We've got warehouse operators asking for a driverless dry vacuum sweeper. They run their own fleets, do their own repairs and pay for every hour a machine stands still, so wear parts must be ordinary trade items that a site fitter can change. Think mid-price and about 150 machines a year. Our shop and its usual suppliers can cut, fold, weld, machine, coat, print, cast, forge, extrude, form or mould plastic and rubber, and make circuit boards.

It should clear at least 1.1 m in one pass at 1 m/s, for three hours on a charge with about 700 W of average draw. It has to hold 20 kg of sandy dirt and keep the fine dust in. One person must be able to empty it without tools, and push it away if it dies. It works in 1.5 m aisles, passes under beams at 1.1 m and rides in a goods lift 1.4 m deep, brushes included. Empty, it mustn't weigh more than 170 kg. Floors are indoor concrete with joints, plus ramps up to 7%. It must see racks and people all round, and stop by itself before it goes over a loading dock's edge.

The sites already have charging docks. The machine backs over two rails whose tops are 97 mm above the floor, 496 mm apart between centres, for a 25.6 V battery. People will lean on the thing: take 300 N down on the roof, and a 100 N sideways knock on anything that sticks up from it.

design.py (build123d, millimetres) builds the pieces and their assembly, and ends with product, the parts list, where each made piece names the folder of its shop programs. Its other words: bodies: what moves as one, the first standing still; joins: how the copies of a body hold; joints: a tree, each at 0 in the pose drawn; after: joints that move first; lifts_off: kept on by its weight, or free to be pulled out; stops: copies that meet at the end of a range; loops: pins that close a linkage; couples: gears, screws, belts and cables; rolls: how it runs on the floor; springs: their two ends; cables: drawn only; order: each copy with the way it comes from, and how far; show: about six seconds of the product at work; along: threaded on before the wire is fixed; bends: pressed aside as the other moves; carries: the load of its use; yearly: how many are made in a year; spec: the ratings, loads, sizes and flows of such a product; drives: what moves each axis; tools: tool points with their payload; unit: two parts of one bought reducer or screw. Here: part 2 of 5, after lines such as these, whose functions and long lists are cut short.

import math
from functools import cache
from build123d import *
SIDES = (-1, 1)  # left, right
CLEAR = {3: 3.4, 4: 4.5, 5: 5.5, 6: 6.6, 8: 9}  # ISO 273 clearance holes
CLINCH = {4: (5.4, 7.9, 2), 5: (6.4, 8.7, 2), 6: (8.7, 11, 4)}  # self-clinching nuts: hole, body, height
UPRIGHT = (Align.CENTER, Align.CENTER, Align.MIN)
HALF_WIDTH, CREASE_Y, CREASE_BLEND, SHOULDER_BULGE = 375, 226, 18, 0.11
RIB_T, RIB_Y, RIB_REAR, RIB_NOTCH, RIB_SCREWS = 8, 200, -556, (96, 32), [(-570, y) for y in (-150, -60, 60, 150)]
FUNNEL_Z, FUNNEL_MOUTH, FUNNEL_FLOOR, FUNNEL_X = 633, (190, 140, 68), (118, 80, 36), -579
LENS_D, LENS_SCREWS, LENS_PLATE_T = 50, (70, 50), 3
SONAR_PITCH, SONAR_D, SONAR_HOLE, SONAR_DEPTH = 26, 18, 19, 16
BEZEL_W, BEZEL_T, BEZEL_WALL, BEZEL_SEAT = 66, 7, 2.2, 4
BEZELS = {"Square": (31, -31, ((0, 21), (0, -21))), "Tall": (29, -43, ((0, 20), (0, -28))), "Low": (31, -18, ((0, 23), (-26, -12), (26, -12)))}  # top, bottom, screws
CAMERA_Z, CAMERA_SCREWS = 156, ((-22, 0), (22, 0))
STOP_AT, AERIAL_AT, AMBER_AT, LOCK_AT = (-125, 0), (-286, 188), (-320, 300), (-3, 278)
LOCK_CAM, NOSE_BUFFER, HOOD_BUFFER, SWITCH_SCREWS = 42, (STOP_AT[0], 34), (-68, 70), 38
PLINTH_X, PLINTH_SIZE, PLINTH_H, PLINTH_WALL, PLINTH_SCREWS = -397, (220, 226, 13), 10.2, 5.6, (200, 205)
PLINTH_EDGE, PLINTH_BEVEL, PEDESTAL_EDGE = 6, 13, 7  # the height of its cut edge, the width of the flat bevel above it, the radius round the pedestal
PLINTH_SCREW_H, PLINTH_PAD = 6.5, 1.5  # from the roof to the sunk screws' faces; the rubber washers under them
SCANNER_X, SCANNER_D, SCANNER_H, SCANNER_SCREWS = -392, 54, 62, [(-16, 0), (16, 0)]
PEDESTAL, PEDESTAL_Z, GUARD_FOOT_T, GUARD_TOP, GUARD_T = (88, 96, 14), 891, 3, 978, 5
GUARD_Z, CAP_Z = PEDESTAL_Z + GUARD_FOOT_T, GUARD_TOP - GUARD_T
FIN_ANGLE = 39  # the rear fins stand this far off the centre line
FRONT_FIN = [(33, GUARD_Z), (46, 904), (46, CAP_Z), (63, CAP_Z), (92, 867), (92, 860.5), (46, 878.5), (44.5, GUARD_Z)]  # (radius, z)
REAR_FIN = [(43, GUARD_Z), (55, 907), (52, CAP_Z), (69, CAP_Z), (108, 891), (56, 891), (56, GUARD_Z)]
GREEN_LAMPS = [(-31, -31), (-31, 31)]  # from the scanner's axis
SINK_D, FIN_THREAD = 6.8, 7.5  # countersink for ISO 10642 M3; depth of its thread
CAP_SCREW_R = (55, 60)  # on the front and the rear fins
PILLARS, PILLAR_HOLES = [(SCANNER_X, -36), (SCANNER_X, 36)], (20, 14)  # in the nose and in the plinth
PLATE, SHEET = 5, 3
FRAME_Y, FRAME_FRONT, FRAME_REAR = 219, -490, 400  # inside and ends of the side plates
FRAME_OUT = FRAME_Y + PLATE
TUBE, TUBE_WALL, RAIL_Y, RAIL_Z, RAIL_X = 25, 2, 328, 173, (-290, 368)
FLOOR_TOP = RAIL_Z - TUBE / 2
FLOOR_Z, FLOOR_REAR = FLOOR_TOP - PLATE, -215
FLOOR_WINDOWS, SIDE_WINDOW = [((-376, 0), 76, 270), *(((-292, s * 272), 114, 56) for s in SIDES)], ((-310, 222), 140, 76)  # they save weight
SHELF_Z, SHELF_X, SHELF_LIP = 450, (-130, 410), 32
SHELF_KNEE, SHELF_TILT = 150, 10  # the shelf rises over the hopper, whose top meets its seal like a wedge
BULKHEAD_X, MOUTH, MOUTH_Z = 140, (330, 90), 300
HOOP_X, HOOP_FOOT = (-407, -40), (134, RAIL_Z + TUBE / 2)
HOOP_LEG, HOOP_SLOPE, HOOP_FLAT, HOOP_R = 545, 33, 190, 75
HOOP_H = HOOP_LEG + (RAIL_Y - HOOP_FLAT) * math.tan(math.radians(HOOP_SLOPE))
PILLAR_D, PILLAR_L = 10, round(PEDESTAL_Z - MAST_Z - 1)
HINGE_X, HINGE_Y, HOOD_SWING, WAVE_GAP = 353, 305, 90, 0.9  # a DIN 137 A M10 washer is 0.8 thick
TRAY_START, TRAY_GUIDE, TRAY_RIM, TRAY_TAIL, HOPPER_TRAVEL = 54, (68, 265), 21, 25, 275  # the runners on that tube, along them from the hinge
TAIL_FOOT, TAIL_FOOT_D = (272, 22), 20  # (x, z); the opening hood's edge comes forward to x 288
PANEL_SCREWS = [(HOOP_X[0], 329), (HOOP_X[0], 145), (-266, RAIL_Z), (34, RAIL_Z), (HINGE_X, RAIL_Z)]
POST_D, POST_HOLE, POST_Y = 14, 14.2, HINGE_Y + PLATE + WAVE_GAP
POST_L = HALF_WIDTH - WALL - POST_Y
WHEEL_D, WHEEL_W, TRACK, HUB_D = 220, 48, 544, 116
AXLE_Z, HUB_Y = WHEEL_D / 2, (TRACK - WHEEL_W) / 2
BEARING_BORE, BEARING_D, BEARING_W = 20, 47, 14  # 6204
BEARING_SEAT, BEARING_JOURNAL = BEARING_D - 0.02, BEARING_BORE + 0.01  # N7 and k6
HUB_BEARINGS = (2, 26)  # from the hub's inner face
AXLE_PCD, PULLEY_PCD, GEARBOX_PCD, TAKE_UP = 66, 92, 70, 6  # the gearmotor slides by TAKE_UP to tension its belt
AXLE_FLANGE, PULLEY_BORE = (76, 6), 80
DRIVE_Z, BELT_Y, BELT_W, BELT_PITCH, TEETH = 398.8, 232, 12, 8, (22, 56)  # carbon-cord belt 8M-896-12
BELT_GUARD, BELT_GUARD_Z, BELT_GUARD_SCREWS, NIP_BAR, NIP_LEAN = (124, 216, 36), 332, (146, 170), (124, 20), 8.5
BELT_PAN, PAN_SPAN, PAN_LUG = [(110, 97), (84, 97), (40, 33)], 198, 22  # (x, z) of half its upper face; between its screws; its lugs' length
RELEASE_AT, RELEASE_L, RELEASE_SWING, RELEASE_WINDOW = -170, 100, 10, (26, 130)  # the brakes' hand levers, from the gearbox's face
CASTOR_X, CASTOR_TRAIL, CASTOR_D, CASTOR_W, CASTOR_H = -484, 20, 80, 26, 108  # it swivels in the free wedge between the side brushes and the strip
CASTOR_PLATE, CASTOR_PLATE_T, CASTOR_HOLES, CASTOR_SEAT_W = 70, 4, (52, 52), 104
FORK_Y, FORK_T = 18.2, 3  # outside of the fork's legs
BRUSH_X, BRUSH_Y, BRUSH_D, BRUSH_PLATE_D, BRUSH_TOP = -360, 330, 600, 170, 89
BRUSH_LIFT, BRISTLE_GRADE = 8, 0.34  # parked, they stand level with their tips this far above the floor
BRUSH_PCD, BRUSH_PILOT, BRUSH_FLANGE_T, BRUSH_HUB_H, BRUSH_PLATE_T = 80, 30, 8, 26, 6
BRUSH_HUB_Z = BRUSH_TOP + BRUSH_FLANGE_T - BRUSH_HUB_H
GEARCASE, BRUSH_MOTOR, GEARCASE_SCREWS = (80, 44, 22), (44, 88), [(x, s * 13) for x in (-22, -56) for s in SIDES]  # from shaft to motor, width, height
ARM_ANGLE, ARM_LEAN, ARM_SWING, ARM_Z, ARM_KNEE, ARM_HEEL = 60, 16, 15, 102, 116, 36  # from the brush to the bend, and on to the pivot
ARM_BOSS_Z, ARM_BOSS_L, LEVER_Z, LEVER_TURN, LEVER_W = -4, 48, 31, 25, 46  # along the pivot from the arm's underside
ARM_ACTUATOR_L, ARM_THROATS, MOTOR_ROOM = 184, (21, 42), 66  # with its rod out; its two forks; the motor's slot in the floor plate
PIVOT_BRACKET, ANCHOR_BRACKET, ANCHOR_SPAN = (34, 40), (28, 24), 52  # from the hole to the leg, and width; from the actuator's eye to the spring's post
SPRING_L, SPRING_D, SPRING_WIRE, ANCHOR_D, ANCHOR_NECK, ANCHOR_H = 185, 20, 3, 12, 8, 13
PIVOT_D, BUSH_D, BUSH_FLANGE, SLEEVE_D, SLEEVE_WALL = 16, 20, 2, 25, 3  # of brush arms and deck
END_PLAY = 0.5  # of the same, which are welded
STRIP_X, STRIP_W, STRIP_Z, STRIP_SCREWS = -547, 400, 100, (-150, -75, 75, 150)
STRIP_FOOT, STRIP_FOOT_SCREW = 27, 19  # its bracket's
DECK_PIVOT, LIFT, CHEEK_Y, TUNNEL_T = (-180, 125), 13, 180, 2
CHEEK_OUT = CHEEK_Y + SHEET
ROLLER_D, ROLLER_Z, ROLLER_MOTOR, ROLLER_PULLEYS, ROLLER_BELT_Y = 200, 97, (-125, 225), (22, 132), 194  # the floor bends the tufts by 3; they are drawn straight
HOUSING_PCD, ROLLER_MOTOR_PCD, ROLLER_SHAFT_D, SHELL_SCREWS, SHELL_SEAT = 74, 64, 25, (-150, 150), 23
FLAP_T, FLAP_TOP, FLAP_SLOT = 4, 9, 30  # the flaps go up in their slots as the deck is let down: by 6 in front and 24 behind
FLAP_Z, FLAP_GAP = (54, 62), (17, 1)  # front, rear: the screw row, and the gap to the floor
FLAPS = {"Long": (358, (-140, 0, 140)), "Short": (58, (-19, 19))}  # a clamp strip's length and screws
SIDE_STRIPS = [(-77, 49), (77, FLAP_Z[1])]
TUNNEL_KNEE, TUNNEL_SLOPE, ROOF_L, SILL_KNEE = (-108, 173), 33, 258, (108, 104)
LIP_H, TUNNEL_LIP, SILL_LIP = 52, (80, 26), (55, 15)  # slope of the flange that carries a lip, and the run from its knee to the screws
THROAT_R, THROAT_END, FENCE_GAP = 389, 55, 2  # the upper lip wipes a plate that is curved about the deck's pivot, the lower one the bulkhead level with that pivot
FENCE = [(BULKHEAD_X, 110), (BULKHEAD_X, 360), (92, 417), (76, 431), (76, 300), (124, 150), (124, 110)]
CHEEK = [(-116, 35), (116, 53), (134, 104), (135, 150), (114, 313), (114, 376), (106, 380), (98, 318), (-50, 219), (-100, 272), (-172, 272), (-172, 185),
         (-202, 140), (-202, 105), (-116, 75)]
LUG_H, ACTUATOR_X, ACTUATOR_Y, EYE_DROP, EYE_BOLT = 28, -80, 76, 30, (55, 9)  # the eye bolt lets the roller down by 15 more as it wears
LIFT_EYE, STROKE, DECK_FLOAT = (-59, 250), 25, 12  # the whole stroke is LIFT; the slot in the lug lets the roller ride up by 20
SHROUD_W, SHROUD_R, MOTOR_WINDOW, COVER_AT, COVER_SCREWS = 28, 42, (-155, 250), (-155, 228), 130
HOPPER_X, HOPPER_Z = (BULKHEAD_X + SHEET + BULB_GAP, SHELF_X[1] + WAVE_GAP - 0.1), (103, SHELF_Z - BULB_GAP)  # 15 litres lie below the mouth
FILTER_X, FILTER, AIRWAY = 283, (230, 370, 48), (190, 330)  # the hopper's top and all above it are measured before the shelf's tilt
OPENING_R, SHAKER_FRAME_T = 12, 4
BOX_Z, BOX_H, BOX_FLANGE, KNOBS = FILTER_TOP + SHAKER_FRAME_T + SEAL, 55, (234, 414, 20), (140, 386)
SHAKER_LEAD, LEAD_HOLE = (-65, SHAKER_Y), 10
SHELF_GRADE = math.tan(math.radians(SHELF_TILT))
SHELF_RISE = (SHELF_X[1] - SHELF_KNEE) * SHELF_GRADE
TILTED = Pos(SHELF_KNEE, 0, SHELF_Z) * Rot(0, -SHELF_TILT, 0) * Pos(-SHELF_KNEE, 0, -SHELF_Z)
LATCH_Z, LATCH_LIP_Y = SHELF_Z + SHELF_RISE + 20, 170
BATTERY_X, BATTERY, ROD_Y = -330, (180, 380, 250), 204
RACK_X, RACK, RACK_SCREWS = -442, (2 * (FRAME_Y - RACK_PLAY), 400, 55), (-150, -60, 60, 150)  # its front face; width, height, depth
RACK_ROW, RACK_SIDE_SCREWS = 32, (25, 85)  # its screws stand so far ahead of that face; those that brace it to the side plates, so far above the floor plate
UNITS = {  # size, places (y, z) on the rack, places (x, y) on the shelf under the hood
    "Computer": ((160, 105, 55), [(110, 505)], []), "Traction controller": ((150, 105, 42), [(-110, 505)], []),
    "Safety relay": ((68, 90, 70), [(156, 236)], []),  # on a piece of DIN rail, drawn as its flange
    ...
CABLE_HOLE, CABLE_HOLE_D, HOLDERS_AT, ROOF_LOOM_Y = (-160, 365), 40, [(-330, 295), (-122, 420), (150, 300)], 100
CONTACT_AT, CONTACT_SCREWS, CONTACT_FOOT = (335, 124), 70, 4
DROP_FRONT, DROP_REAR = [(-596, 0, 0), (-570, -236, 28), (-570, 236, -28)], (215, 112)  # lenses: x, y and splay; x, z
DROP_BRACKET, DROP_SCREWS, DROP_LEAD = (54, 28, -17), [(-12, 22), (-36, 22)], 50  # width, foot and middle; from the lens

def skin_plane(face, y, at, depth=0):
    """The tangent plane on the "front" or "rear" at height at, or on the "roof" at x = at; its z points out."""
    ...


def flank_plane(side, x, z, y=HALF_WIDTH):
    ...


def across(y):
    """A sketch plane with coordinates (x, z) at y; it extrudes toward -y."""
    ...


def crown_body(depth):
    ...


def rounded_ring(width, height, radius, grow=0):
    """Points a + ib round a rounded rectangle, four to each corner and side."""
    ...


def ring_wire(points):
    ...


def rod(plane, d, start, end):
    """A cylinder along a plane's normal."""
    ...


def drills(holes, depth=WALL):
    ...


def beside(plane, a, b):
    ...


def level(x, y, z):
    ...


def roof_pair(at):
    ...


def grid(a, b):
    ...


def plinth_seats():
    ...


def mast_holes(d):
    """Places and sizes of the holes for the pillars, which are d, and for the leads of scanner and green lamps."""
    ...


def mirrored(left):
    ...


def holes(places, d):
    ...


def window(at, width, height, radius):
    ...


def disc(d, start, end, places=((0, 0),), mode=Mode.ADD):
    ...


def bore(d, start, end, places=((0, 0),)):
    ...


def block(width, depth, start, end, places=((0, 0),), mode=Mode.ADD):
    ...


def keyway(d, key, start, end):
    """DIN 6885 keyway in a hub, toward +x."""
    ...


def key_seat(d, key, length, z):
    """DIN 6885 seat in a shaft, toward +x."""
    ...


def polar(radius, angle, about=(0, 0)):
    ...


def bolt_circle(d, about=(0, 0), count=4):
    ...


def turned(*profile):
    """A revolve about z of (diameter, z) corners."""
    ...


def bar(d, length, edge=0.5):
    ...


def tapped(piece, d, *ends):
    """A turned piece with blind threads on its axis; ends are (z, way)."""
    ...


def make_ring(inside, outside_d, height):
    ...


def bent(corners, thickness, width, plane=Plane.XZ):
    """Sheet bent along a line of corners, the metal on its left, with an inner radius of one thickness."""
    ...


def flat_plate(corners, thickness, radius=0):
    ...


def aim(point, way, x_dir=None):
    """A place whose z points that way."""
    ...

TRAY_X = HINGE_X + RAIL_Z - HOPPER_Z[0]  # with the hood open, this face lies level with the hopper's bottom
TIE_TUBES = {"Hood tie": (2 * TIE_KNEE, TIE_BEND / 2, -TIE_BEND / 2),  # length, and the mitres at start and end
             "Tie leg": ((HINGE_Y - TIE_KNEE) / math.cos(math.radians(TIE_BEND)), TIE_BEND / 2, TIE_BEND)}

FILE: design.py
def make_tie_tube(name):
    """Tie and legs are welded between the hinge arms; they carry the far stay's torque and the drawn hopper."""
    length, start, end = TIE_TUBES[name]
    with BuildPart() as tube:
        extrude(Plane.YZ.offset(-TUBE) * tube_section(), length + 2 * TUBE)
        split(bisect_by=Plane((0, 0, 0), z_dir=(*polar(1, -start), 0)))
        split(bisect_by=Plane((length, 0, 0), z_dir=(*polar(-1, -end), 0)))
    return tube.part


@cache
def make_left_tray():
    """With the hood open it carries a runner on: its rim guides the hopper, and its end stops it clear of the shelf."""
    start, end = RAIL_Z + TRAY_START, RAIL_Z + HOPPER_X[1] + HOPPER_TRAVEL - HINGE_X
    (low, high), inner = (RAIL_Z + z for z in TRAY_GUIDE), RUNNER - FRAME_Y
    with BuildPart() as tray:
        add(bent([(TRAY_X - TRAY_RIM, end), (TRAY_X, end), (TRAY_X, start)], SHEET, TRAY_TAIL, across(inner - TRAY_TAIL / 2)))
        add(bent([(TRAY_X, inner), (TRAY_X, SHEET - FRAME_Y), (TRAY_X - TRAY_RIM, SHEET - FRAME_Y)], SHEET, high - low, Plane.XY.offset((low + high) / 2)))
    return tray.part


def make_right_tray():
    return mirrored(make_left_tray())


def make_hinge_sleeve():
    return turned((6.5, -2.3), (20, -2.3), (20, 0), (10, 0), (10, PLATE + WAVE_GAP - 0.3), (9.4, PLATE + WAVE_GAP), (6.5, PLATE + WAVE_GAP))


def cushion(width, top, bottom, inset, flat_foot=False):
    """A bezel's outline: four bowed sides with round corners."""
    a, top, bottom, bow = width / 2 - inset, top - inset, bottom + inset, 3.5
    foot = (a - 0.5, bottom + 0.3) if flat_foot else (a - bow, bottom + bow)
    waist = -4 if flat_foot else (top + bottom) / 2
    with BuildSketch() as outline:
        with BuildLine():
            ThreePointArc((-foot[0], foot[1]), (0, bottom), foot)
            ThreePointArc(foot, (a, waist), (a - bow, top - bow))
            ThreePointArc((a - bow, top - bow), (0, top), (bow - a, top - bow))
            ThreePointArc((bow - a, top - bow), (-a, waist), (-foot[0], foot[1]))
        make_face()
        fillet(vertices().group_by(Axis.Y)[-1], 8 - inset)
        fillet(vertices().group_by(Axis.Y)[0], (4 if flat_foot else 8) - inset)
    return outline.sketch


def bezel_blank(*size, flat_foot=False):
    sections = [Plane.XY.offset(z) * cushion(*size, inset, flat_foot) for z, inset in ((0, 0), (BEZEL_T - 1.5, 0.2), (BEZEL_T, 1.7))]
    with BuildPart() as blank:
        loft(sections, ruled=True)
    return blank.part


EYES = [(s * SONAR_PITCH / 2, 0) for s in SIDES]


def bezel_outside(kind):
    """All that the mould's cavity shapes."""
    top, bottom, screws = BEZELS[kind]
    eye = [(25, BEZEL_T), (SONAR_D + 0.25, 3)] if kind == "Low" else [(SONAR_D + 0.3, BEZEL_T)]
    with BuildPart() as bezel:
        add(bezel_blank(BEZEL_W, top, bottom, flat_foot=kind == "Low"))
        if kind != "Low":
            with BuildSketch(Plane.XY.offset(BEZEL_T)):
                SlotCenterToCenter(SONAR_PITCH, 24)
            extrude(amount=-0.8, taper=20, mode=Mode.SUBTRACT)
        add([Pos(at) * turned((0, 0), (0, BEZEL_T), *eye, (SONAR_D + 0.1, 0)) for at in EYES], mode=Mode.SUBTRACT)
        add([Pos(at) * turned((0, 0), (2.4, 0), (2.6, BEZEL_SEAT), (4.7, BEZEL_SEAT), (4.9, BEZEL_T), (0, BEZEL_T)) for at in screws], mode=Mode.SUBTRACT)
    return bezel.part


def bezel_room(kind):
    """The hollow back, which the mould's core shapes."""
    top, bottom, screws = BEZELS[kind]
    height = BEZEL_T - BEZEL_WALL
    sections = [Plane.XY.offset(z) * cushion(BEZEL_W, top, bottom, BEZEL_WALL + inset, kind == "Low") for z, inset in ((0, 0), (height, 0.2))]
    with BuildPart() as room:
        loft(sections, ruled=True)
        for x, y in screws:
            with Locations((x, y)):
                Cone(5.5 if x else 3.6, 5.7 if x else 3.8, height, align=UPRIGHT, mode=Mode.SUBTRACT)
        if kind == "Low":
            add([Pos(at) * turned((0, 2), (21.5, 2), (27, height), (0, height)) for at in EYES], mode=Mode.SUBTRACT)
    return room.part.solids().sort_by(SortBy.VOLUME)[-1]


def make_bezel(kind):
    with BuildPart() as bezel:
        add(bezel_outside(kind))
        add(bezel_room(kind), mode=Mode.SUBTRACT)
    return bezel.part


def make_sonar(face):
    with BuildPart() as sonar:
        add([Pos(at) * turned((0, -SONAR_DEPTH), (SONAR_D, -SONAR_DEPTH), (SONAR_D, face - 0.6), (SONAR_D - 4, face), (0, face)) for at in EYES])
        block(SONAR_PITCH, 10, 0.4, 1.8)
    return sonar.part


def make_camera_bezel():
    with BuildPart() as bezel:
        add(bezel_blank(60, 21, -21))
        bore(24.2, 0, BEZEL_T)
        bore(2.6, 0, BEZEL_T, CAMERA_SCREWS)
        bore(5, BEZEL_SEAT, BEZEL_T, CAMERA_SCREWS)
    return bezel.part


def domed(d, z, rise, *below):
    """A revolve that ends in a dome of diameter d, whose rim is at z."""
    with BuildPart() as piece:
        with BuildSketch(Plane.XZ):
            with BuildLine():
                Polyline((0, z + rise), *[(a / 2, b) for a, b in below], (d / 2, z))
                TangentArc((0, z + rise), (d / 2, z), tangent=(1, 0))
            make_face()
        revolve(axis=Axis.Z)
    return piece.part


def make_camera():
    return domed(18, 3, 3, (0, -28), (24, -28), (24, 3))


def make_lens_plate():
    with BuildPart() as plate:
        with BuildSketch():
            RectangleRounded(FUNNEL_FLOOR[0] - 4, FUNNEL_FLOOR[1] - 4, FUNNEL_FLOOR[2] - 2)
            holes([(0, 0)], LENS_D + 6)
            holes(grid(*LENS_SCREWS), CLEAR[6])
        extrude(amount=LENS_PLATE_T)
    return plate.part


def make_head_lamp():
    return domed(LENS_D, 2, 3, (0, -30), (22, -30), (22, 0), (LENS_D, 0))


def make_stop_switch():
    return turned((0, -48), (21, -48), (21, -18), (22, -18), (22, 0), (28, 0), (28, 2), (26, 3), (26, 14), (0, 14))


def make_stop_mushroom():
    return domed(34, 30, 1.5, (0, 14), (28, 14), (30, 16), (34, 27))


def make_aerial_foot():
    return turned((0, -18), (12, -18), (12, 0), (18, 0), (18, 11), (0, 11))


def make_aerial_cap():
    with BuildPart() as cap:
        add(domed(16, 26, 7.5, (0, 11), (16, 11)))
        with BuildSketch(Plane.XY.offset(11)):
            RegularPolygon(11, 6)
        extrude(amount=10)
    return cap.part


def make_amber_lens():
    return domed(16, 11.5, 1.5, (0, 11), (16, 11))


def make_roof_button():
    return turned((0, -18), (12, -18), (12, 0), (20, 0), (20, 0.8), (18, 1.5), (0, 1.5))


def make_lock_body():
    with BuildPart() as body:
        add(turned((14, -22), (19, -22), (19, 0), (32, 0), (31, 2), (21, 7), (14, 7)))
        with Locations((0, 0, 1.5)), PolarLocations(14, 4):
            Box(7, 7, 6, align=UPRIGHT, mode=Mode.SUBTRACT)
    return body.part


def lock_reach():
    """From the hood's skin down to just under the rear hoop's slope."""
    seat, slope_angle = roof_pair(LOCK_AT)[1], math.radians(HOOP_SLOPE)
    up, knee = Vector(0, math.sin(slope_angle), math.cos(slope_angle)), Vector(0, RAIL_Y, HOOP_FOOT[1] + HOOP_LEG)
    return ((seat.from_local_coords((-LOCK_CAM, 0, 0)) - knee).dot(up) + TUBE / 2) / up.dot(seat.z_dir) + 0.3


def make_lock_barrel():
    return turned((0, -lock_reach()), (13.9, -lock_reach()), (13.9, 7.1), (19, 7.1), (18, 9), (0, 9))


def make_lock_cam():
    with BuildPart() as cam:
        with BuildSketch(Plane.XY.offset(-lock_reach())):
            with Locations(((9 - LOCK_CAM) / 2, 0)):
                SlotOverall(9 + LOCK_CAM, 18)
        extrude(amount=-4)
    return cam.part


def plinth_ring(inset, height):
    """Round the plinth, inset from its edge and that high above the roof."""
    length, width, radius = PLINTH_SIZE
    ring = rounded_ring(length - 2 * inset, width - 2 * inset, radius - inset / 2)
    return [skin_plane("roof", p.imag, PLINTH_X + p.real).offset(height).origin for p in ring]


def plinth_form(wall):
    """The plinth's outside (wall = 0) or its inside: a pad that follows the roof, a flat bevel down to its cut edge, and a level pedestal."""
    grade = (PLINTH_H - PLINTH_EDGE) / PLINTH_BEVEL
    edge, high = (plinth_ring(inset, PLINTH_EDGE + grade * inset - wall * math.hypot(1, grade)) for inset in (0, PLINTH_BEVEL + 4))
    low = [2 * p - q for p, q in zip(edge, high)]
    foot, lid = (ring_wire([Vector(p.X, p.Y, z) for p in ring]) for ring, z in ((low, PEDESTAL_Z - 120), (high, PEDESTAL_Z + 20)))
    bevel = Solid.make_loft([foot, ring_wire(low), ring_wire(high), lid], True)
    with BuildPart() as pedestal:
        with BuildSketch(level(SCANNER_X, 0, PEDESTAL_Z - 0.3 - wall)):  # the guard stands on the pillars, just clear of it
            RectangleRounded(PEDESTAL[0] - 1.8 * wall, PEDESTAL[1] - 1.8 * wall, PEDESTAL[2] - wall)
        extrude(amount=-30, taper=-6)
        fillet(edges().group_by(Axis.Z)[-1], PEDESTAL_EDGE - wall)
    return bevel.intersect(crown_body(wall - PLINTH_H)).solid().fuse(pedestal.part.solid())


def plinth_outline(grow=0):
    return ring_wire([Vector(p.X, p.Y) for p in plinth_ring(-grow, 0)])


def plinth_holes():
    return [(level(*at, PEDESTAL_Z), d) for at, d in mast_holes(PILLAR_HOLES[1])]


def make_plinth():
    outer, inner = plinth_form(0), plinth_form(PLINTH_WALL)
    sink = turned((0, -PLINTH_H), (CLEAR[3], -PLINTH_H), (CLEAR[3], (CLEAR[3] - SINK_D) / 2), (SINK_D, 0), (SINK_D, PLINTH_H), (0, PLINTH_H))
    with BuildPart() as plinth:
        extrude(Pos(0, 0, PEDESTAL_Z - 100) * Face(plinth_outline()), 150, dir=(0, 0, 1))
        add(outer, mode=Mode.INTERSECT)
        add(inner, mode=Mode.SUBTRACT)
        add(drills(plinth_holes(), PLINTH_WALL), mode=Mode.SUBTRACT)
        add([seat.offset(PLINTH_SCREW_H) * sink for seat in plinth_seats()], mode=Mode.SUBTRACT)
    return plinth.part


def make_guard_foot():
    with BuildPart() as foot:
        with BuildSketch():
            RectangleRounded(PEDESTAL[0] - 4, PEDESTAL[1] - 8, PEDESTAL[2])
            holes([(0, 0)], 16)
            holes(GREEN_LAMPS, 6)
            holes([(0, y) for _, y in PILLARS], CLEAR[5])
            holes(SCANNER_SCREWS, CLEAR[3])
        extrude(amount=GUARD_FOOT_T)
        add([Pos(at) * turned((0, 0), (SINK_D, 0), (0, SINK_D / 2)) for at in SCANNER_SCREWS], mode=Mode.SUBTRACT)
    return foot.part


def guard_fin(outline, screw):
    with BuildPart() as fin:
        add(flat_plate([(r, z - CAP_Z) for r, z in outline], GUARD_T))
        top = Plane((screw, 0, GUARD_T / 2), z_dir=(0, 1, 0))
        add([rod(top, 3, -FIN_THREAD, 0), rod(top, 2.5, -FIN_THREAD - 1.5, 0)], mode=Mode.SUBTRACT)
    return fin.part


def make_front_fin():
    return guard_fin(FRONT_FIN, CAP_SCREW_R[0])


def make_rear_fin():
    return guard_fin(REAR_FIN, CAP_SCREW_R[1])


CAP_SCREWS = [polar(CAP_SCREW_R[0], 180), *(polar(CAP_SCREW_R[1], s * FIN_ANGLE) for s in SIDES)]


def make_guard_cap():
    with BuildPart() as cap:
        with BuildSketch():
            with BuildLine():
                for s in SIDES:
                    ThreePointArc((-71, 0), (-14, s * 44), (56, s * 53))
                ThreePointArc((56, -53), (59, 0), (56, 53))
            make_face()
            fillet(vertices(), 8)
            holes(CAP_SCREWS, CLEAR[3])
        extrude(amount=GUARD_T, dir=(0, 0, 1))
        add([Pos(at) * turned((0, GUARD_T), (SINK_D, GUARD_T), (0, GUARD_T - SINK_D / 2)) for at in CAP_SCREWS], mode=Mode.SUBTRACT)
    return cap.part


def make_scanner_base():
    with BuildPart() as base:
        disc(SCANNER_D + 8, 0, 3)
        disc(42, 3, 30)
        bore(3, 0, 8, SCANNER_SCREWS)
    return base.part


def make_scanner_head():
    with BuildPart() as head:
        with BuildSketch(Plane.XZ):
            with BuildLine():
                r, ribs, pitch = SCANNER_D / 2 - 0.5, 19, 3
                for k in range(2 * ribs):
                    SagittaArc((r, 4 + k * pitch / 2), (r, 4 + (k + 1) * pitch / 2), 0.45 * SIDES[k % 2])
                Polyline((r, 4 + ribs * pitch), (0, 4 + ribs * pitch), (0, 30.1), (21.1, 30.1), (21.1, 4), (r, 4))
            make_face()
        revolve(axis=Axis.Z)
    return head.part


def make_scanner_window():
    return turned((SCANNER_D + 5, 3), (SCANNER_D + 8, 3), (SCANNER_D + 8, SCANNER_H), (SCANNER_D + 5, SCANNER_H))


def make_scanner_lid():
    with BuildPart() as lid:
        with BuildSketch(Plane.XY.offset(SCANNER_H)):
            RectangleRounded(70, 63, 9)
        extrude(amount=4)
        chamfer(edges().group_by(Axis.Z)[-1], 1.5)
    return lid.part


def make_green_lamp():
    with BuildPart() as lamp:
        with BuildSketch():
            SlotOverall(25, 13, rotation=90)
        extrude(amount=7)
        fillet(edges().group_by(Axis.Z)[-1], 4)
    return lamp.part


# ---------------------------------------------------------------- frame

def pair(at, span):
    return [(at[0] + s * span / 2, at[1]) for s in SIDES]


def slots(places, d):
    with Locations(*places):
        SlotCenterToCenter(TAKE_UP, d, rotation=90, mode=Mode.SUBTRACT)


def gearbox_screws(z=0):
    """Clear of the belt's strands, so that a key reaches them with the belt on."""
    return [polar(GEARBOX_PCD / 2, angle, (0, z)) for angle in range(0, 360, 90)]


GUARD_SCREWS = [(a, BELT_GUARD_Z + b) for a, b in grid(*BELT_GUARD_SCREWS)]
PAN_SCREWS = [p for s in SIDES for p in pair((0, s * (FRAME_OUT + NIP_BAR[1] / 2)), PAN_SPAN)]  # (x, y)


def rear_drop_screws():
    """The bracket's foot lies ahead of the sensor on one side and behind it on the other; both side plates are tapped for both."""
    return [(DROP_REAR[0] + s * b, DROP_REAR[1] - a) for s in SIDES for a, b in DROP_SCREWS]


def make_side_plate():
    outline = [(FRAME_FRONT, FLOOR_TOP), (FLOOR_REAR, FLOOR_TOP), (FLOOR_REAR, 96), (-86, 96), (-42, 31), (42, 31), (86, 96), (FRAME_REAR, 96),
               (FRAME_REAR, SHELF_Z + (FRAME_REAR - SHELF_KNEE) * SHELF_GRADE), (SHELF_KNEE, SHELF_Z), (-120, SHELF_Z), *((x, 262) for x in (-430, FRAME_FRONT))]
    with BuildPart() as plate:
        with BuildSketch():
            Polygon(*outline, align=None)
            window((272, 318), 200, 236, 30)
            window(MOTOR_WINDOW, 110, 130, 30)
            window(*SIDE_WINDOW, 20)
            holes([CABLE_HOLE], CABLE_HOLE_D)
            holes([(0, AXLE_Z), (HINGE_X, RAIL_Z)], 20.3)
            slots([(0, DRIVE_Z)], 40.3)
            slots(gearbox_screws(DRIVE_Z), CLEAR[6])
            holes(bolt_circle(AXLE_PCD, (0, AXLE_Z)) + [(RACK_X - RACK_ROW, FLOOR_TOP + z) for z in RACK_SIDE_SCREWS], 5)
            holes([DECK_PIVOT], CLEAR[8])
            holes(rear_drop_screws() + pair(CONTACT_AT, CONTACT_SCREWS) + pair(COVER_AT, COVER_SCREWS) + GUARD_SCREWS, 4)
        extrude(amount=PLATE)
    return plate.part


def brush_place(side):
    """The floor under a parked brush; x runs out along its arm."""
    return Pos(BRUSH_X, side * BRUSH_Y) * Rot(0, 0, side * ARM_ANGLE)


HEEL = Pos(-ARM_KNEE, 0, ARM_Z) * Rot(0, -ARM_LEAN, 0) * Pos(-ARM_HEEL, 0)
ARM_PIN_L = ARM_BOSS_L + 2 * BUSH_FLANGE + END_PLAY
ARM_PIN_Z = ARM_BOSS_Z - BUSH_FLANGE
LEVER_EYE = polar(STROKE / 2 / math.sin(math.radians(ARM_SWING / 2)), 180 - ARM_SWING / 2)  # on the right lever; the whole stroke is ARM_SWING
ANCHOR_EYE = (LEVER_EYE[0], LEVER_EYE[1] - ARM_ACTUATOR_L)
ANCHOR_POST = polar(ANCHOR_SPAN, -LEVER_TURN, ANCHOR_EYE)
LEVER_POST = (ANCHOR_POST[0], ANCHOR_POST[1] + SPRING_L)


def pivot_place(side, z=0):
    """On an arm's leaning pivot; x runs uphill to the brush."""
    return brush_place(side) * HEEL * Pos(0, 0, z)


def on_lever(side, at=(0, 0), z=0):
    """A place in the plane of an arm's lever, given as on the right one, from its underside."""
    return pivot_place(side, LEVER_Z) * Rot(0, 0, side * LEVER_TURN) * Pos(at[0], side * at[1], z)


def motor_track(side):
    """Where a brush's motor passes the floor plate, parked and swung out."""
    parked = HEEL.inverse() * Pos(-GEARCASE[0], 0, FLOOR_TOP)
    return [tuple((pivot_place(side) * Rot(0, 0, side * swing) * parked).position)[:2] for swing in (0, ARM_SWING)]


# Where the drop sensors' brackets stand: x runs along the plate the way that the sensor looks, z away from the plate
DROP_SEATS = ([aim((x, y, FLOOR_Z), (0, 0, -1), (*polar(-1, splay), 0)) for x, y, splay in DROP_FRONT]
              + [aim((DROP_REAR[0], s * FRAME_OUT, DROP_REAR[1]), (0, s, 0), (0, 0, -1)) for s in SIDES])
DROP_LEADS = [tuple((seat * Pos(-DROP_LEAD, 0)).position)[:2] for seat in DROP_SEATS[:3]]


def drop_look(height, dip):
    return Pos(0, 0, height) * Rot(0, 90 - dip, 0)

def make_floor_plate():
    inner, outer = RAIL_Y - TUBE / 2, RAIL_Y + TUBE / 2 + 5
    half = [(-594, 40), (-582, 180), (-582, 236), (-505, inner), (HOOP_X[0] + TUBE / 2, inner), (HOOP_X[0] + TUBE / 2, outer), (FLOOR_REAR, outer)]
    with BuildPart() as floor:
        with BuildSketch():
            Polygon(*[(x, -y) for x, y in half], *half[::-1], align=None)
            for size in FLOOR_WINDOWS:
                window(*size, 15)
            holes([(RACK_X - RACK_ROW, y) for y in RACK_SCREWS], 5)
            holes([(STRIP_X + STRIP_FOOT_SCREW, y) for y in STRIP_SCREWS], 4)
            holes([tuple((seat * Pos(at)).position)[:2] for seat in DROP_SEATS[:3] for at in DROP_SCREWS], 4)
            holes(DROP_LEADS, LEAD_HOLE)
            holes(RIB_SCREWS, 10)  # wide, for the formed nose's scatter
            for s in SIDES:
                holes([tuple(Axis(pivot_place(s)).intersect(Plane.XY.offset(FLOOR_Z + PLATE / 2)))[:2]], 20)  # for the pivot's screw
                SlotArc(Edge.make_line(*motor_track(s)), MOTOR_ROOM, mode=Mode.SUBTRACT)
                holes([(BATTERY_X, s * ROD_Y)], 6)
        extrude(amount=PLATE)
    return floor.part


SHELF_SCREWS = [p for size, _, places in UNITS.values() for at in places for p in pair(at, size[0] + 14)]
KNOBS_AT = [(FILTER_X + a, b) for a, b in grid(*KNOBS)]


def make_shelf():
    (front, rear), top, width = SHELF_X, SHELF_Z + SHELF_RISE, 2 * FRAME_OUT + 10
    with BuildPart() as shelf:
        add(bent([(front, SHELF_Z + SHELF_LIP), (front, SHELF_Z), (SHELF_KNEE, SHELF_Z), (rear, top), (rear, top + SHELF_LIP)], SHEET, width))
        with BuildSketch(level(0, 0, SHELF_Z)):
            RectangleRounded(*RELEASE_WINDOW, OPENING_R)
        extrude(amount=SHEET, mode=Mode.SUBTRACT)
        with BuildSketch(Plane(TILTED * Pos(0, 0, SHELF_Z - SHEET))):
            with Locations((FILTER_X, 0)):
                RectangleRounded(*AIRWAY, OPENING_R)
            with Locations(*KNOBS_AT):
                Circle(CLINCH[6][0] / 2)
            with Locations(*[(rear - PLATE, s * width / 2) for s in SIDES]):  # the trays' stops pass beside the lip
                Rectangle(SHELF_LIP, width - 2 * LATCH_LIP_Y, align=(Align.MIN, Align.CENTER))
        extrude(amount=2 * SHELF_LIP, mode=Mode.SUBTRACT)
        bore(CLEAR[8], SHELF_Z, SHELF_Z + SHEET, [(ACTUATOR_X, ACTUATOR_Y)])
        bore(CLINCH[4][0], SHELF_Z, SHELF_Z + SHEET, SHELF_SCREWS)
        add(rod(Plane((rear, 0, LATCH_Z), z_dir=(1, 0, 0)), CLINCH[6][0], -SHEET, 0), mode=Mode.SUBTRACT)
    return shelf.part


def make_bulkhead():
    with BuildPart() as bulkhead:
        with BuildSketch():
            with Locations((0, SHELF_Z)):
                Rectangle(2 * FRAME_Y, SHELF_Z - HOPPER_Z[0] + SHEET, align=(Align.CENTER, Align.MAX))
            window((0, MOUTH_Z), *MOUTH, OPENING_R)
        extrude(amount=SHEET)
    return bulkhead.part


def tube_section():
    with BuildSketch() as section:
        RectangleRounded(TUBE, TUBE, 3)
        RectangleRounded(TUBE - 2 * TUBE_WALL, TUBE - 2 * TUBE_WALL, 3 - TUBE_WALL, mode=Mode.SUBTRACT)
    return section.sketch


def make_rail():
    with BuildPart() as rail:
        extrude(Plane.YZ.offset(RAIL_X[0]) * tube_section(), RAIL_X[1] - RAIL_X[0])
        add([rod(flank_plane(1, x, 0, 0), POST_HOLE, -TUBE, TUBE) for x, _ in PANEL_SCREWS[2:]], mode=Mode.SUBTRACT)
    return rail.part


OUTRIGGER_L, RUNNER, RUNNER_L = RAIL_Y - TUBE / 2 - FRAME_OUT, 40, 250


def make_outrigger():
    with BuildPart() as outrigger:
        extrude(tube_section(), OUTRIGGER_L)
    return outrigger.part


def make_runner():
    return flat_plate([(0, 0), (RUNNER, 0), (RUNNER, SHEET), (SHEET, SHEET), (SHEET, RUNNER), (0, RUNNER)], RUNNER_L)


def make_rear_hoop():
    half = [(RAIL_Y, 0), (RAIL_Y, HOOP_LEG), (HOOP_FLAT, HOOP_H)]
    with BuildPart() as hoop:
        with BuildLine(Plane.YZ) as path:
            FilletPolyline(*half, *[(-y, z) for y, z in half[::-1]], radius=HOOP_R)
        sweep(Pos(0, RAIL_Y) * tube_section(), path.wire())
    return hoop.part


def make_front_hoop():
    with BuildPart() as hoop:
        add(make_rear_hoop())
        add([rod(flank_plane(1, 0, z - HOOP_FOOT[0], 0), POST_HOLE, -HALF_WIDTH, HALF_WIDTH) for _, z in PANEL_SCREWS[:2]], mode=Mode.SUBTRACT)
    return hoop.part


def make_panel_post():
    return tapped(bar(POST_D, POST_L, 1), 6, (0, 1), (POST_L, -1))


def make_tail_foot():
    """It hangs under a rail and catches the machine if it tips back."""
    return bar(TAIL_FOOT_D, RAIL_Z - TUBE / 2 - TAIL_FOOT[1], 2)


def make_mast_plate():
    with BuildPart() as plate:
        with BuildSketch():
            RectangleRounded(46, 110, 6)
            holes([(0, y) for _, y in PILLARS], PILLAR_D + 0.3)
        extrude(amount=PLATE)
    return plate.part


def make_pillar():
    return tapped(bar(PILLAR_D, PILLAR_L), 5, (PILLAR_L, -1))


BUFFERS = [(x, s * y) for x, y in (NOSE_BUFFER, HOOD_BUFFER) for s in SIDES]


def make_roof_bracket():
    """Its buffers back the stop button and seat the shut hood; the button's lead lifts out of its slot with the shell."""
    front, rear = STOP_AT[0] - 28, HOOP_X[1] + TUBE / 2
    with BuildPart() as bracket:
        with BuildSketch():
            with Locations(((front + rear) / 2, 0)):
                RectangleRounded(rear - front, 2 * HOOD_BUFFER[1] + 24, 10)
            with Locations((front, 0)):
                SlotCenterToCenter(2 * (STOP_AT[0] - front), 38, mode=Mode.SUBTRACT)
            holes(BUFFERS, 5)
            holes([(HOOD_BUFFER[0], s * SWITCH_SCREWS / 2) for s in SIDES], 4)
        extrude(amount=PLATE)
    return bracket.part


def make_buffer():
    """Set by its stud, which is steel and is drawn in one with the rubber"""
    return domed(16, -2, 2, (0, -43), (5, -43), (5, -8), (16, -8))


# ---------------------------------------------------------------- wheel drives; z runs outward

AXLE_SHOULDER = HUB_Y - FRAME_OUT + HUB_BEARINGS[0]
AXLE_END = HUB_Y - FRAME_OUT + HUB_BEARINGS[1] + BEARING_W - 0.3


def make_stub_axle():
    d, t = AXLE_FLANGE
    shaft = turned((0, -4.5), (19, -4.5), (20, -4), (20, 0), (d - 1, 0), (d, 0.5), (d, t - 0.5), (d - 1, t), (27, t), (27, AXLE_SHOULDER),
                   (BEARING_BORE, AXLE_SHOULDER), (BEARING_BORE, AXLE_END - 1), (BEARING_BORE - 1, AXLE_END), (0, AXLE_END))
    with BuildPart() as axle:
        add(tapped(shaft, 8, (AXLE_END, -1)))
        bore(CLEAR[5], 0, t, bolt_circle(AXLE_PCD))
    return axle.part


def make_wheel_hub():
    """The axle's four screws pass through it, so that the wheel comes off from outside with its axle."""
    inner, outer, spigot = HUB_BEARINGS[0] + BEARING_W, HUB_BEARINGS[1], PULLEY_BORE - 0.1
    with BuildPart() as hub:
        add(turned((BEARING_D + 1, -2), (PULLEY_BORE - 1, -2), (spigot, -1.5), (spigot, 0), (HUB_D - 2, 0), (HUB_D, 1), (HUB_D, WHEEL_W - 1),
                   (HUB_D - 2, WHEEL_W), (106, WHEEL_W), (103, 41),
                   (BEARING_D + 1, 41), (BEARING_SEAT, 40.5), (BEARING_SEAT, outer), (41, outer), (41, inner), (BEARING_SEAT, inner), (BEARING_SEAT, -1.5)))
        bore(CLEAR[5], 0, WHEEL_W, bolt_circle(PULLEY_PCD))
        bore(CLEAR[8], -2, WHEEL_W, bolt_circle(AXLE_PCD))
    return hub.part


def make_tyre():
    with BuildPart() as tyre:
        add(make_ring(HUB_D - 3, WHEEL_D, WHEEL_W))
        fillet(edges().filter_by(GeomType.CIRCLE).group_by(SortBy.RADIUS)[-1], 3)
    return tyre.part


def make_bearing_spacer():
    return make_ring(20.5, 27, HUB_BEARINGS[1] - HUB_BEARINGS[0] - BEARING_W)


def make_end_washer():
    return make_ring(CLEAR[8], 27, SHEET)


def tip_d(teeth):
    """Outside diameter of an 8M pulley."""
    return teeth * BELT_PITCH / math.pi - 1.6


PULLEY_W = HUB_Y - BELT_Y + 2


def toothed_pulley(teeth, hole):
    with BuildPart() as pulley:
        with BuildSketch():
            Circle(tip_d(teeth) / 2)
            holes(bolt_circle(tip_d(teeth) - 1.8, count=teeth), 5)
            holes([(0, 0)], hole)
        extrude(amount=PULLEY_W)
    return pulley.part


def make_wheel_pulley():
    with BuildPart() as pulley:
        add(toothed_pulley(TEETH[1], PULLEY_BORE))
        bore(5, 0, PULLEY_W, bolt_circle(PULLEY_PCD))
    return pulley.part


def make_drive_pulley():
    with BuildPart() as pulley:
        add(toothed_pulley(TEETH[0], 20))
        add([Pos(0, 0, z) * make_ring(20, 62, 1.5) for z in (0, BELT_W + 2.5)])
        keyway(20, 6, 0, PULLEY_W)
    return pulley.part


def make_belt(large, small, centres, width):
    """A belt round a large pulley at the origin and a small one along x."""
    lean = math.degrees(math.acos((large - small) / 2 / centres))
    with BuildPart() as belt:
        with BuildSketch():
            for grow, mode in ((2, Mode.ADD), (0, Mode.SUBTRACT)):
                a, b, far = large / 2 + grow, small / 2 + grow, (centres, 0)
                with BuildLine():
                    ThreePointArc(polar(a, lean), (-a, 0), polar(a, -lean))
                    Line(polar(a, -lean), polar(b, -lean, far))
                    ThreePointArc(polar(b, -lean, far), (centres + b, 0), polar(b, lean, far))
                    Line(polar(b, lean, far), polar(a, lean))
                make_face(mode=mode)
        extrude(amount=width)
    return belt.part


def make_belt_guard():
    width, height, depth = BELT_GUARD
    side, relief = [(-width / 2 - 20, 0), (-width / 2, 0), (-width / 2, depth)], 2 * TUNNEL_T + 1
    with BuildPart() as guard:
        add(Pos(0, -relief / 2) * bent(side + [(-a, b) for a, b in side[::-1]], TUNNEL_T, height - relief))
        add(bent([(0, depth), (height / 2, depth), (height / 2, 1)], TUNNEL_T, width - 2 * relief, Plane.YZ))
        bore(CLEAR[4], 0, TUNNEL_T, grid(*BELT_GUARD_SCREWS))
    return guard.part


def make_nip_bar():
    """Closes the gap between the side plate and the tyre beside the belt."""
    with BuildPart() as strip:
        block(*NIP_BAR, 0, SHEET)
    return strip.part


def make_pan_lug():
    with BuildPart() as lug:
        block(PAN_LUG, NIP_BAR[1], 0, PLATE)
        bore(4, 0, PLATE)
    return lug.part


def make_belt_pan():
    """Closes the belt from below; it comes off before the wheel."""
    top = BELT_PAN[0][1]
    with BuildPart() as pan:
        add(bent(BELT_PAN + [(-x, z) for x, z in BELT_PAN[::-1]], TUNNEL_T, NIP_BAR[1] - 1))
        bore(CLEAR[4], top - TUNNEL_T, top, pair((0, 0), PAN_SPAN))
    return pan.part


OUTPUT_END = HUB_Y - FRAME_Y - 0.3


def make_gearbox():
    with BuildPart() as case:
        add(turned((25.1, 3), (40, 3), (40, 0), (80, 0), (80, -62), (14, -62), (14, -57), (60, -57), (60, -24), (25.1, -24)))
        bore(6, -12, 0, gearbox_screws())
    return case.part


def make_gearbox_output():
    seat = BELT_Y - 2 - FRAME_Y
    with BuildPart() as carrier:
        add(tapped(turned((0, -34), (56, -34), (56, -24.1), (25, -24.1), (25, seat), (20, seat), (20, OUTPUT_END), (0, OUTPUT_END)), 8, (OUTPUT_END, -1)))
        disc(24, -54, -34, bolt_circle(32, count=3))
        add(key_seat(20, 6, 16, seat + 9), mode=Mode.SUBTRACT)
    return carrier.part


def make_wheel_stator():
    return turned((12.1, -62), (80, -62), (80, -70), (76, -70), (76, -152), (12.1, -152), (12.1, -144), (43, -144), (43, -70), (12.1, -70))


def make_wheel_rotor():
    return turned((0, -36), (7, -36), (7, -56), (12, -56), (12, -70.1), (42, -70.1), (42, -143.9), (12, -143.9), (12, -198), (0, -198))


def release_pivots(d):
    return [rod(Plane((0, 0, RELEASE_AT), z_dir=(s, 0, 0)), d, 30, 39) for s in SIDES]


def make_wheel_brake():
    with BuildPart() as brake:
        add(turned((12.2, -152), (72, -152), (72, -158), (66, -158), (66, -164), (72, -164), (72, -184), (12.2, -184)))
        add(release_pivots(6.1), mode=Mode.SUBTRACT)
    return brake.part


def make_release_lever():
    """Pulled away from the motor it opens the brake and latches; its pull rods, latch and switch are not drawn"""
    with BuildPart() as lever:
        add(Pos(0, 0, RELEASE_AT - 5) * make_ring(76, 84, 10))
        split(bisect_by=Plane.ZX.offset(-6))
        add([pivot.moved(Pos(s * 0.2, 0)) for s, pivot in zip(SIDES, release_pivots(6))])
        add(aim((0, 0, RELEASE_AT), (0, 1, 0)) * domed(18, RELEASE_L - 4, 4, (0, 39), (8, 39), (8, RELEASE_L - 24), (14, RELEASE_L - 24)))
    return lever.part


def make_wheel_encoder():
    return turned((12.2, -184), (44, -184), (44, -202), (0, -202), (0, -199), (12.2, -199))


def make_key(width, length):
    with BuildPart() as key:
        with BuildSketch(Plane.YZ):
            SlotOverall(length, width, rotation=90)
        extrude(amount=width / 2, both=True)
    return key.part


def make_castor_seat():
    """A stirrup that is welded under the floor plate."""
    half, rise = CASTOR_SEAT_W / 2, FLOOR_Z - CASTOR_H
    with BuildPart() as seat:
        add(bent([(-half, rise), (-half, 0), (half, 0), (half, rise)], PLATE, CASTOR_PLATE + 2, Plane.YZ))
        bore(8, 0, PLATE, grid(*CASTOR_HOLES))
    return seat.part


def make_castor_plate():
    with BuildPart() as plate:
        with BuildSketch():
            RectangleRounded(CASTOR_PLATE, CASTOR_PLATE, 8)
            holes(grid(*CASTOR_HOLES), CLEAR[8])
        extrude(amount=-CASTOR_PLATE_T)
        add(turned((0, -CASTOR_PLATE_T), (50, -CASTOR_PLATE_T), (50, -11), (20, -11), (20, -20.2), (28, -20.2), (28, -23), (0, -23)))
    return plate.part


def make_castor_fork():
    """The wheel's riveted axle is drawn in one with it"""
    axle = (CASTOR_TRAIL, CASTOR_D / 2 - CASTOR_H)
    with BuildPart() as fork:
        disc(52, -20.1, -11.1)
        with BuildSketch(across(FORK_T - FORK_Y), across(FORK_Y)):
            Polygon((-17, -18), (axle[0] - 12, axle[1] - 8), (axle[0] + 12, axle[1] - 8), (axle[0] + 12, axle[1] + 10), (17, -18), align=None)
        extrude(amount=FORK_T)
        add(rod(flank_plane(1, *axle, 0), 12, -FORK_Y, FORK_Y))
        add(rod(flank_plane(1, *axle, 0), 8.2, -FORK_Y, FORK_Y), mode=Mode.SUBTRACT)
        bore(20.1, -21, -11)
    return fork.part


def make_castor_wheel():
    half = [(12.1, CASTOR_W / 2 + 2), (26, CASTOR_W / 2 + 2), (30, 8), (52, 8), (58, CASTOR_W / 2), (CASTOR_D - 8, CASTOR_W / 2), (CASTOR_D, CASTOR_W / 2 - 4)]
    return turned(*half, *[(d, -z) for d, z in half[::-1]])


# ---------------------------------------------------------------- side brushes

def make_brush_arm():
    """It carries the gearcase, and is bent down to stand square to its pivot; the origin is the brush's axis."""
    width, heel = GEARCASE[1], Pos(0, 0, -ARM_Z) * HEEL
    end = polar(-ARM_HEEL - width / 2, ARM_LEAN, (-ARM_KNEE, 0))
    with BuildPart() as arm:
        add(bent([end, (-ARM_KNEE, 0), (0, 0)], PLATE, width))
        disc(width, 0, PLATE)
        bore(24.3, 0, PLATE)
        bore(CLEAR[5], 0, PLATE, GEARCASE_SCREWS)
        add(rod(Plane(heel), SLEEVE_D + 0.3, -1, PLATE + 1), mode=Mode.SUBTRACT)
    return arm.part


def make_arm_lever():
    """The actuator pushes at the front of its slot, so that a wall can push the arm in against the spring."""
    x, y = LEVER_EYE
    with BuildPart() as lever:
        with BuildSketch():
            with Locations((LEVER_W / 2, 0)):
                RectangleRounded(LEVER_W / 2 - x + 12, LEVER_W, 10, align=(Align.MAX, Align.CENTER))
            holes([(0, 0)], SLEEVE_D + 0.3)
            holes([LEVER_POST], ANCHOR_D + 0.2)
            with Locations((x, y - STROKE / 2)):
                SlotCenterToCenter(STROKE, 8.2, rotation=90, mode=Mode.SUBTRACT)
        extrude(amount=PLATE)
    return lever.part


def leaning_bracket(height, leg, width):
    """A strip whose underside is at that height at the origin. It rises along x to the floor plate, and a leg goes up from its low end."""
    lean = math.radians(ARM_LEAN)
    top, run = polar(FLOOR_Z - height + leg * math.sin(lean), 90 - ARM_LEAN, (-leg, 0)), (FLOOR_Z - height - PLATE * math.cos(lean)) / math.sin(lean)
    return bent([top, (-leg, 0), (run, 0)], PLATE, width)


def make_pivot_bracket():
    with BuildPart() as bracket:
        add(leaning_bracket(pivot_place(1, ARM_PIN_Z + ARM_PIN_L).position.Z, *PIVOT_BRACKET))
        bore(CLEAR[8], 0, PLATE)
    return bracket.part


def make_anchor_bracket():
    """It takes the actuator's eye and the spring's post."""
    with BuildPart() as bracket:
        add(leaning_bracket(on_lever(1, ANCHOR_EYE).position.Z, *ANCHOR_BRACKET))
        bore(8.1, 0, PLATE)
        bore(ANCHOR_D + 0.2, 0, PLATE, [(ANCHOR_SPAN, 0)])
    return bracket.part


def make_arm_actuator():
    """Its motor lies beside the tube; its limit switches stop it at both ends of the stroke."""
    with BuildPart() as case:
        block(18, 20, -10, 30)
        block(66, 32, 30, 52, [(17, 0)])
        disc(30, 52, 108, [(0, 0), (34, 0)])
        bore(26.1, RAM_NUT[0], RAM_NUT[1] + STROKE)
        bore(20.1, RAM_NUT[0], 108)
        clevis(0, throat=ARM_THROATS[0])
    return case.part


def make_arm_boss():
    return make_ring(BUSH_D, SLEEVE_D, ARM_BOSS_L)


def make_bush():
    return turned((PIVOT_D + 0.08, -BUSH_FLANGE), (26, -BUSH_FLANGE), (26, 0), (BUSH_D + 0.06, 0), (BUSH_D + 0.06, 11.5), (BUSH_D - 1, 12),
                  (PIVOT_D + 0.08, 12))


def make_arm_pin():
    return tapped(turned((0, -4), (25, -4), (26, -3.5), (26, 0), (PIVOT_D, 0), (PIVOT_D, ARM_PIN_L - 0.5), (PIVOT_D - 1, ARM_PIN_L), (0, ARM_PIN_L)), 8,
                  (ARM_PIN_L, -1))


GROOVE = [PLATE + ANCHOR_H + s * (SPRING_WIRE + 1) / 2 for s in SIDES]


def make_spring_post():
    with BuildPart() as post:
        add(bar(ANCHOR_D, 24))
        add(Pos(0, 0, GROOVE[0]) * make_ring(ANCHOR_NECK, ANCHOR_D, GROOVE[1] - GROOVE[0]), mode=Mode.SUBTRACT)
    return post.part


def make_arm_spring():
    """Its coils are drawn as a tube"""
    inside = SPRING_D - 2 * SPRING_WIRE
    eye, coils = (inside - ANCHOR_NECK) / 2 - 0.05, 11
    with BuildPart() as spring:
        add(Plane.YZ.offset(coils) * make_ring(inside, SPRING_D, SPRING_L - 2 * coils))
        with Locations((eye, 0), (SPRING_L - eye, 0)):
            add(Pos(0, 0, -SPRING_WIRE / 2) * make_ring(inside, SPRING_D, SPRING_WIRE))
        block(SPRING_WIRE, SPRING_D - 2, -SPRING_WIRE / 2, SPRING_WIRE / 2, [(coils, 0), (SPRING_L - coils, 0)])
        block(ANCHOR_NECK + 2, SPRING_D / 2, -2, 2, [(0.95, 5.3), (SPRING_L - 0.95, 5.3)], Mode.SUBTRACT)  # the hooks' mouths
    return spring.part


def make_brush_motor():
    """Its flat gearcase passes under the front hoop; the gears are not drawn"""
    (reach, width, height), (d, length) = GEARCASE, BRUSH_MOTOR
    with BuildPart() as motor:
        with BuildSketch():
            with Locations((-reach / 2, 0)):
                SlotCenterToCenter(reach, width)
        extrude(amount=height)
        chamfer(edges().group_by(Axis.Z)[-1], 2)
        add(Pos(-reach, 0, height) * turned((0, 0), (d - 6, 0), (d, 3), (d, length - 4), (d - 4, length), (0, length)))
        disc(24, -3, 0)
        bore(15.1, -3, 6)
        bore(39, 6, 16)
        bore(5, 0, 10, GEARCASE_SCREWS)
    return motor.part


BRUSH_SHAFT_END = BRUSH_HUB_Z + 0.3 - ARM_Z - PLATE


def make_brush_shaft():
    shoulder = BRUSH_HUB_Z + BRUSH_HUB_H - ARM_Z - PLATE
    with BuildPart() as shaft:
        add(tapped(turned((0, BRUSH_SHAFT_END), (12, BRUSH_SHAFT_END), (12, shoulder), (15, shoulder), (15, 6.1), (38, 6.1), (38, 15.9), (0, 15.9)), 5,
                   (BRUSH_SHAFT_END, 1)))
        add(key_seat(12, 4, 18, shoulder - BRUSH_HUB_H / 2), mode=Mode.SUBTRACT)
    return shaft.part


def make_brush_hub():
    """Its boss points down and centres the brush."""
    face, pilot = BRUSH_HUB_H - BRUSH_FLANGE_T, BRUSH_PILOT - 0.3
    with BuildPart() as hub:
        add(turned((12.02, 0), (pilot - 2, 0), (pilot, 1), (pilot, face), (95, face), (96, face + 0.5), (96, BRUSH_HUB_H - 0.5), (95, BRUSH_HUB_H), (12.02, BRUSH_HUB_H)))
        keyway(12, 4, 0, BRUSH_HUB_H)
        bore(6, face, BRUSH_HUB_H, bolt_circle(BRUSH_PCD, count=3))
    return hub.part


def make_brush_plate():
    with BuildPart() as plate:
        add(turned((BRUSH_PILOT, -BRUSH_PLATE_T), (BRUSH_PLATE_D, -BRUSH_PLATE_T), (BRUSH_PLATE_D, -4), (BRUSH_PLATE_D - 14, 0), (BRUSH_PILOT, 0)))
        bore(CLEAR[6], -BRUSH_PLATE_T, 0, bolt_circle(BRUSH_PCD, count=3))
    return plate.part


def tuft(root, tip):
    """A flat tuft of bristles that fans out from root to tip, each (radius, z, width)."""
    corners = [(r, s * width / 2, z) for s in SIDES for r, z, width in (root, tip)[::s]]
    return Solid.extrude(Face(Wire.make_polygon(corners)), (0, 0, 1))


def make_bristles():
    """Trimmed level. At work the floor bends the front tufts up; they are drawn straight"""
    count, tufts = 150, []
    for row, (root, z) in enumerate(((79, -7.7), (73, -11.2), (66, -15))):
        for k in range(count):
            tip = BRUSH_D / 2 - 7 * row - 2 * (k * 7 % 5)
            tufts.append(tuft((root, z, 2.6), (tip, BRUSH_LIFT - BRUSH_TOP, 4.6)).rotate(Axis.Z, (k + row / 3) * 360 / count))
    return turned((104, -6), (162, -6), (162, -9.5), (150, -9.5), (150, -13), (136, -13), (136, -17), (104, -17)).fuse(*tufts)


def make_strip_bracket():
    with BuildPart() as bracket:
        add(bent([(STRIP_FOOT, FLOOR_Z), (4, FLOOR_Z), (4, STRIP_Z - 10)], TUNNEL_T, STRIP_W - 60))
        bore(CLEAR[4], FLOOR_Z - TUNNEL_T, FLOOR_Z, [(STRIP_FOOT_SCREW, y) for y in STRIP_SCREWS])
        add([rod(Plane((4, y, STRIP_Z), z_dir=(1, 0, 0)), CLINCH[4][0], 0, TUNNEL_T) for y in STRIP_SCREWS], mode=Mode.SUBTRACT)
    return bracket.part


def make_strip_brush():
    """Its ends are trimmed to ride over the side brushes."""
    tufts = []
    for y in range(3 - STRIP_W // 2, STRIP_W // 2, 5):
        tip = max(5, 2 * BRUSH_LIFT + BRISTLE_GRADE * (BRUSH_D / 2 - math.hypot(STRIP_X - BRUSH_X, BRUSH_Y - abs(y))))
        tufts.append(Solid.make_box(1.5, 4.2, STRIP_Z - 13 - tip, Plane((y % 2 * 2 - 3.5, y - 2.6, tip))))
    with BuildPart() as strip:
        block(8, STRIP_W, STRIP_Z - 14, STRIP_Z + 8)
        add(tufts)
        add([rod(Plane((0, y, STRIP_Z), z_dir=(1, 0, 0)), CLEAR[4], -4, 4) for y in STRIP_SCREWS], mode=Mode.SUBTRACT)
    return strip.part


# ---------------------------------------------------------------- sweeping deck

SIDE_FLAP_SCREWS = [(x + a, z) for x, z in SIDE_STRIPS for a in FLAPS["Short"][1]]


def make_cheek():
    with BuildPart() as cheek:
        with BuildSketch():
            Polygon(*CHEEK, align=None)
            fillet(vertices(), 3)
            holes([DECK_PIVOT, ROLLER_MOTOR], SLEEVE_D + 0.3)
            holes([(0, ROLLER_Z)], 58.3)
            holes(bolt_circle(HOUSING_PCD, (0, ROLLER_Z)), CLINCH[5][0])
            holes(bolt_circle(ROLLER_MOTOR_PCD, ROLLER_MOTOR), CLEAR[5])
            holes(SIDE_FLAP_SCREWS, CLINCH[4][0])
        extrude(amount=SHEET)
    return cheek.part


def wall_seat(at, angle, side):
    """A flap's screw row on the outside of a wall; the flap reaches out toward angle."""
    x, z = polar(1, angle + 90 * side)
    return Plane((at[0], 0, at[1]), x_dir=(0, side, 0), z_dir=(x, 0, z)).offset(TUNNEL_T)


ROOF_END = polar(ROOF_L, TUNNEL_SLOPE, TUNNEL_KNEE)  # the roof aims into the mouth: at z 334 with a new roller, at 298 with a worn one
TUNNEL = [(TUNNEL_KNEE[0], FLAP_Z[0] - FLAP_TOP), TUNNEL_KNEE, ROOF_END, polar(TUNNEL_LIP[1] + FLAP_TOP, TUNNEL_LIP[0], ROOF_END)]
SILL = [(SILL_KNEE[0], FLAP_Z[1] - FLAP_TOP), SILL_KNEE, polar(SILL_LIP[1] + FLAP_TOP, SILL_LIP[0], SILL_KNEE)]
TUNNEL_SEATS = [wall_seat((TUNNEL_KNEE[0], FLAP_Z[0]), -90, -1), wall_seat(polar(TUNNEL_LIP[1], TUNNEL_LIP[0], ROOF_END), TUNNEL_LIP[0], 1)]  # flap, lip
SILL_SEATS = [wall_seat((SILL_KNEE[0], FLAP_Z[1]), -90, 1), wall_seat(polar(SILL_LIP[1], SILL_LIP[0], SILL_KNEE), SILL_LIP[0], -1)]


def deck_wall(corners, seats):
    with BuildPart() as wall:
        add(bent(corners, TUNNEL_T, 2 * CHEEK_Y))
        add(drills([(beside(seat, y, 0), CLINCH[4][0]) for seat in seats for y in FLAPS["Long"][1]], TUNNEL_T), mode=Mode.SUBTRACT)
    return wall.part


def make_tunnel():
    return deck_wall(TUNNEL, TUNNEL_SEATS)


def make_sill():
    return deck_wall(SILL[::-1], SILL_SEATS)


def make_fence():
    """It stands on the bulkhead beside a cheek, and closes the throat's side at any working height of the deck."""
    return flat_plate(FENCE, TUNNEL_T)


THROAT_START, THROAT_W = math.degrees(math.acos((BULKHEAD_X - DECK_PIVOT[0]) / (THROAT_R + TUNNEL_T))), 2 * (CHEEK_OUT + FENCE_GAP)


def make_throat_plate():
    """It rises between the fences from the top of the mouth; z is the deck's pivot."""
    with BuildPart() as plate:
        with BuildSketch(Plane.XZ):
            with Locations((THROAT_R, 0)):
                Rectangle(TUNNEL_T, THROAT_W, align=(Align.MIN, Align.CENTER))
        revolve(axis=Axis.Z, revolution_arc=THROAT_END - THROAT_START)
    return plate.part


BELT_RUN = math.dist(ROLLER_MOTOR, (0, ROLLER_Z))


def make_belt_shroud():
    """Two of these stand on the left cheek round the roller's belt; x runs from the roller to the motor."""
    return bent([(32, 70), (BELT_RUN + 17, SHROUD_R), (BELT_RUN + SHROUD_R, 17), (BELT_RUN + SHROUD_R, 0.5)], TUNNEL_T, SHROUD_W, Plane.XY)


def make_window_cover():
    with BuildPart() as cover:
        with BuildSketch():
            RectangleRounded(COVER_SCREWS + 14, 120, 8)
            holes(pair((0, 0), COVER_SCREWS), CLEAR[4])
        extrude(amount=TUNNEL_T)
    return cover.part


CROSS_TUBE_Y, BUSH_SEAT = FRAME_Y - BUSH_FLANGE - END_PLAY, 16


def make_cross_tube():
    with BuildPart() as tube:
        add(make_ring(SLEEVE_D - 2 * SLEEVE_WALL, SLEEVE_D, 2 * CROSS_TUBE_Y))
        bore(BUSH_D, 0, BUSH_SEAT)
        bore(BUSH_D, 2 * CROSS_TUBE_Y - BUSH_SEAT, 2 * CROSS_TUBE_Y)
    return tube.part


def make_deck_shaft():
    return tapped(bar(PIVOT_D, 2 * FRAME_Y), 8, (0, 1), (2 * FRAME_Y, -1))
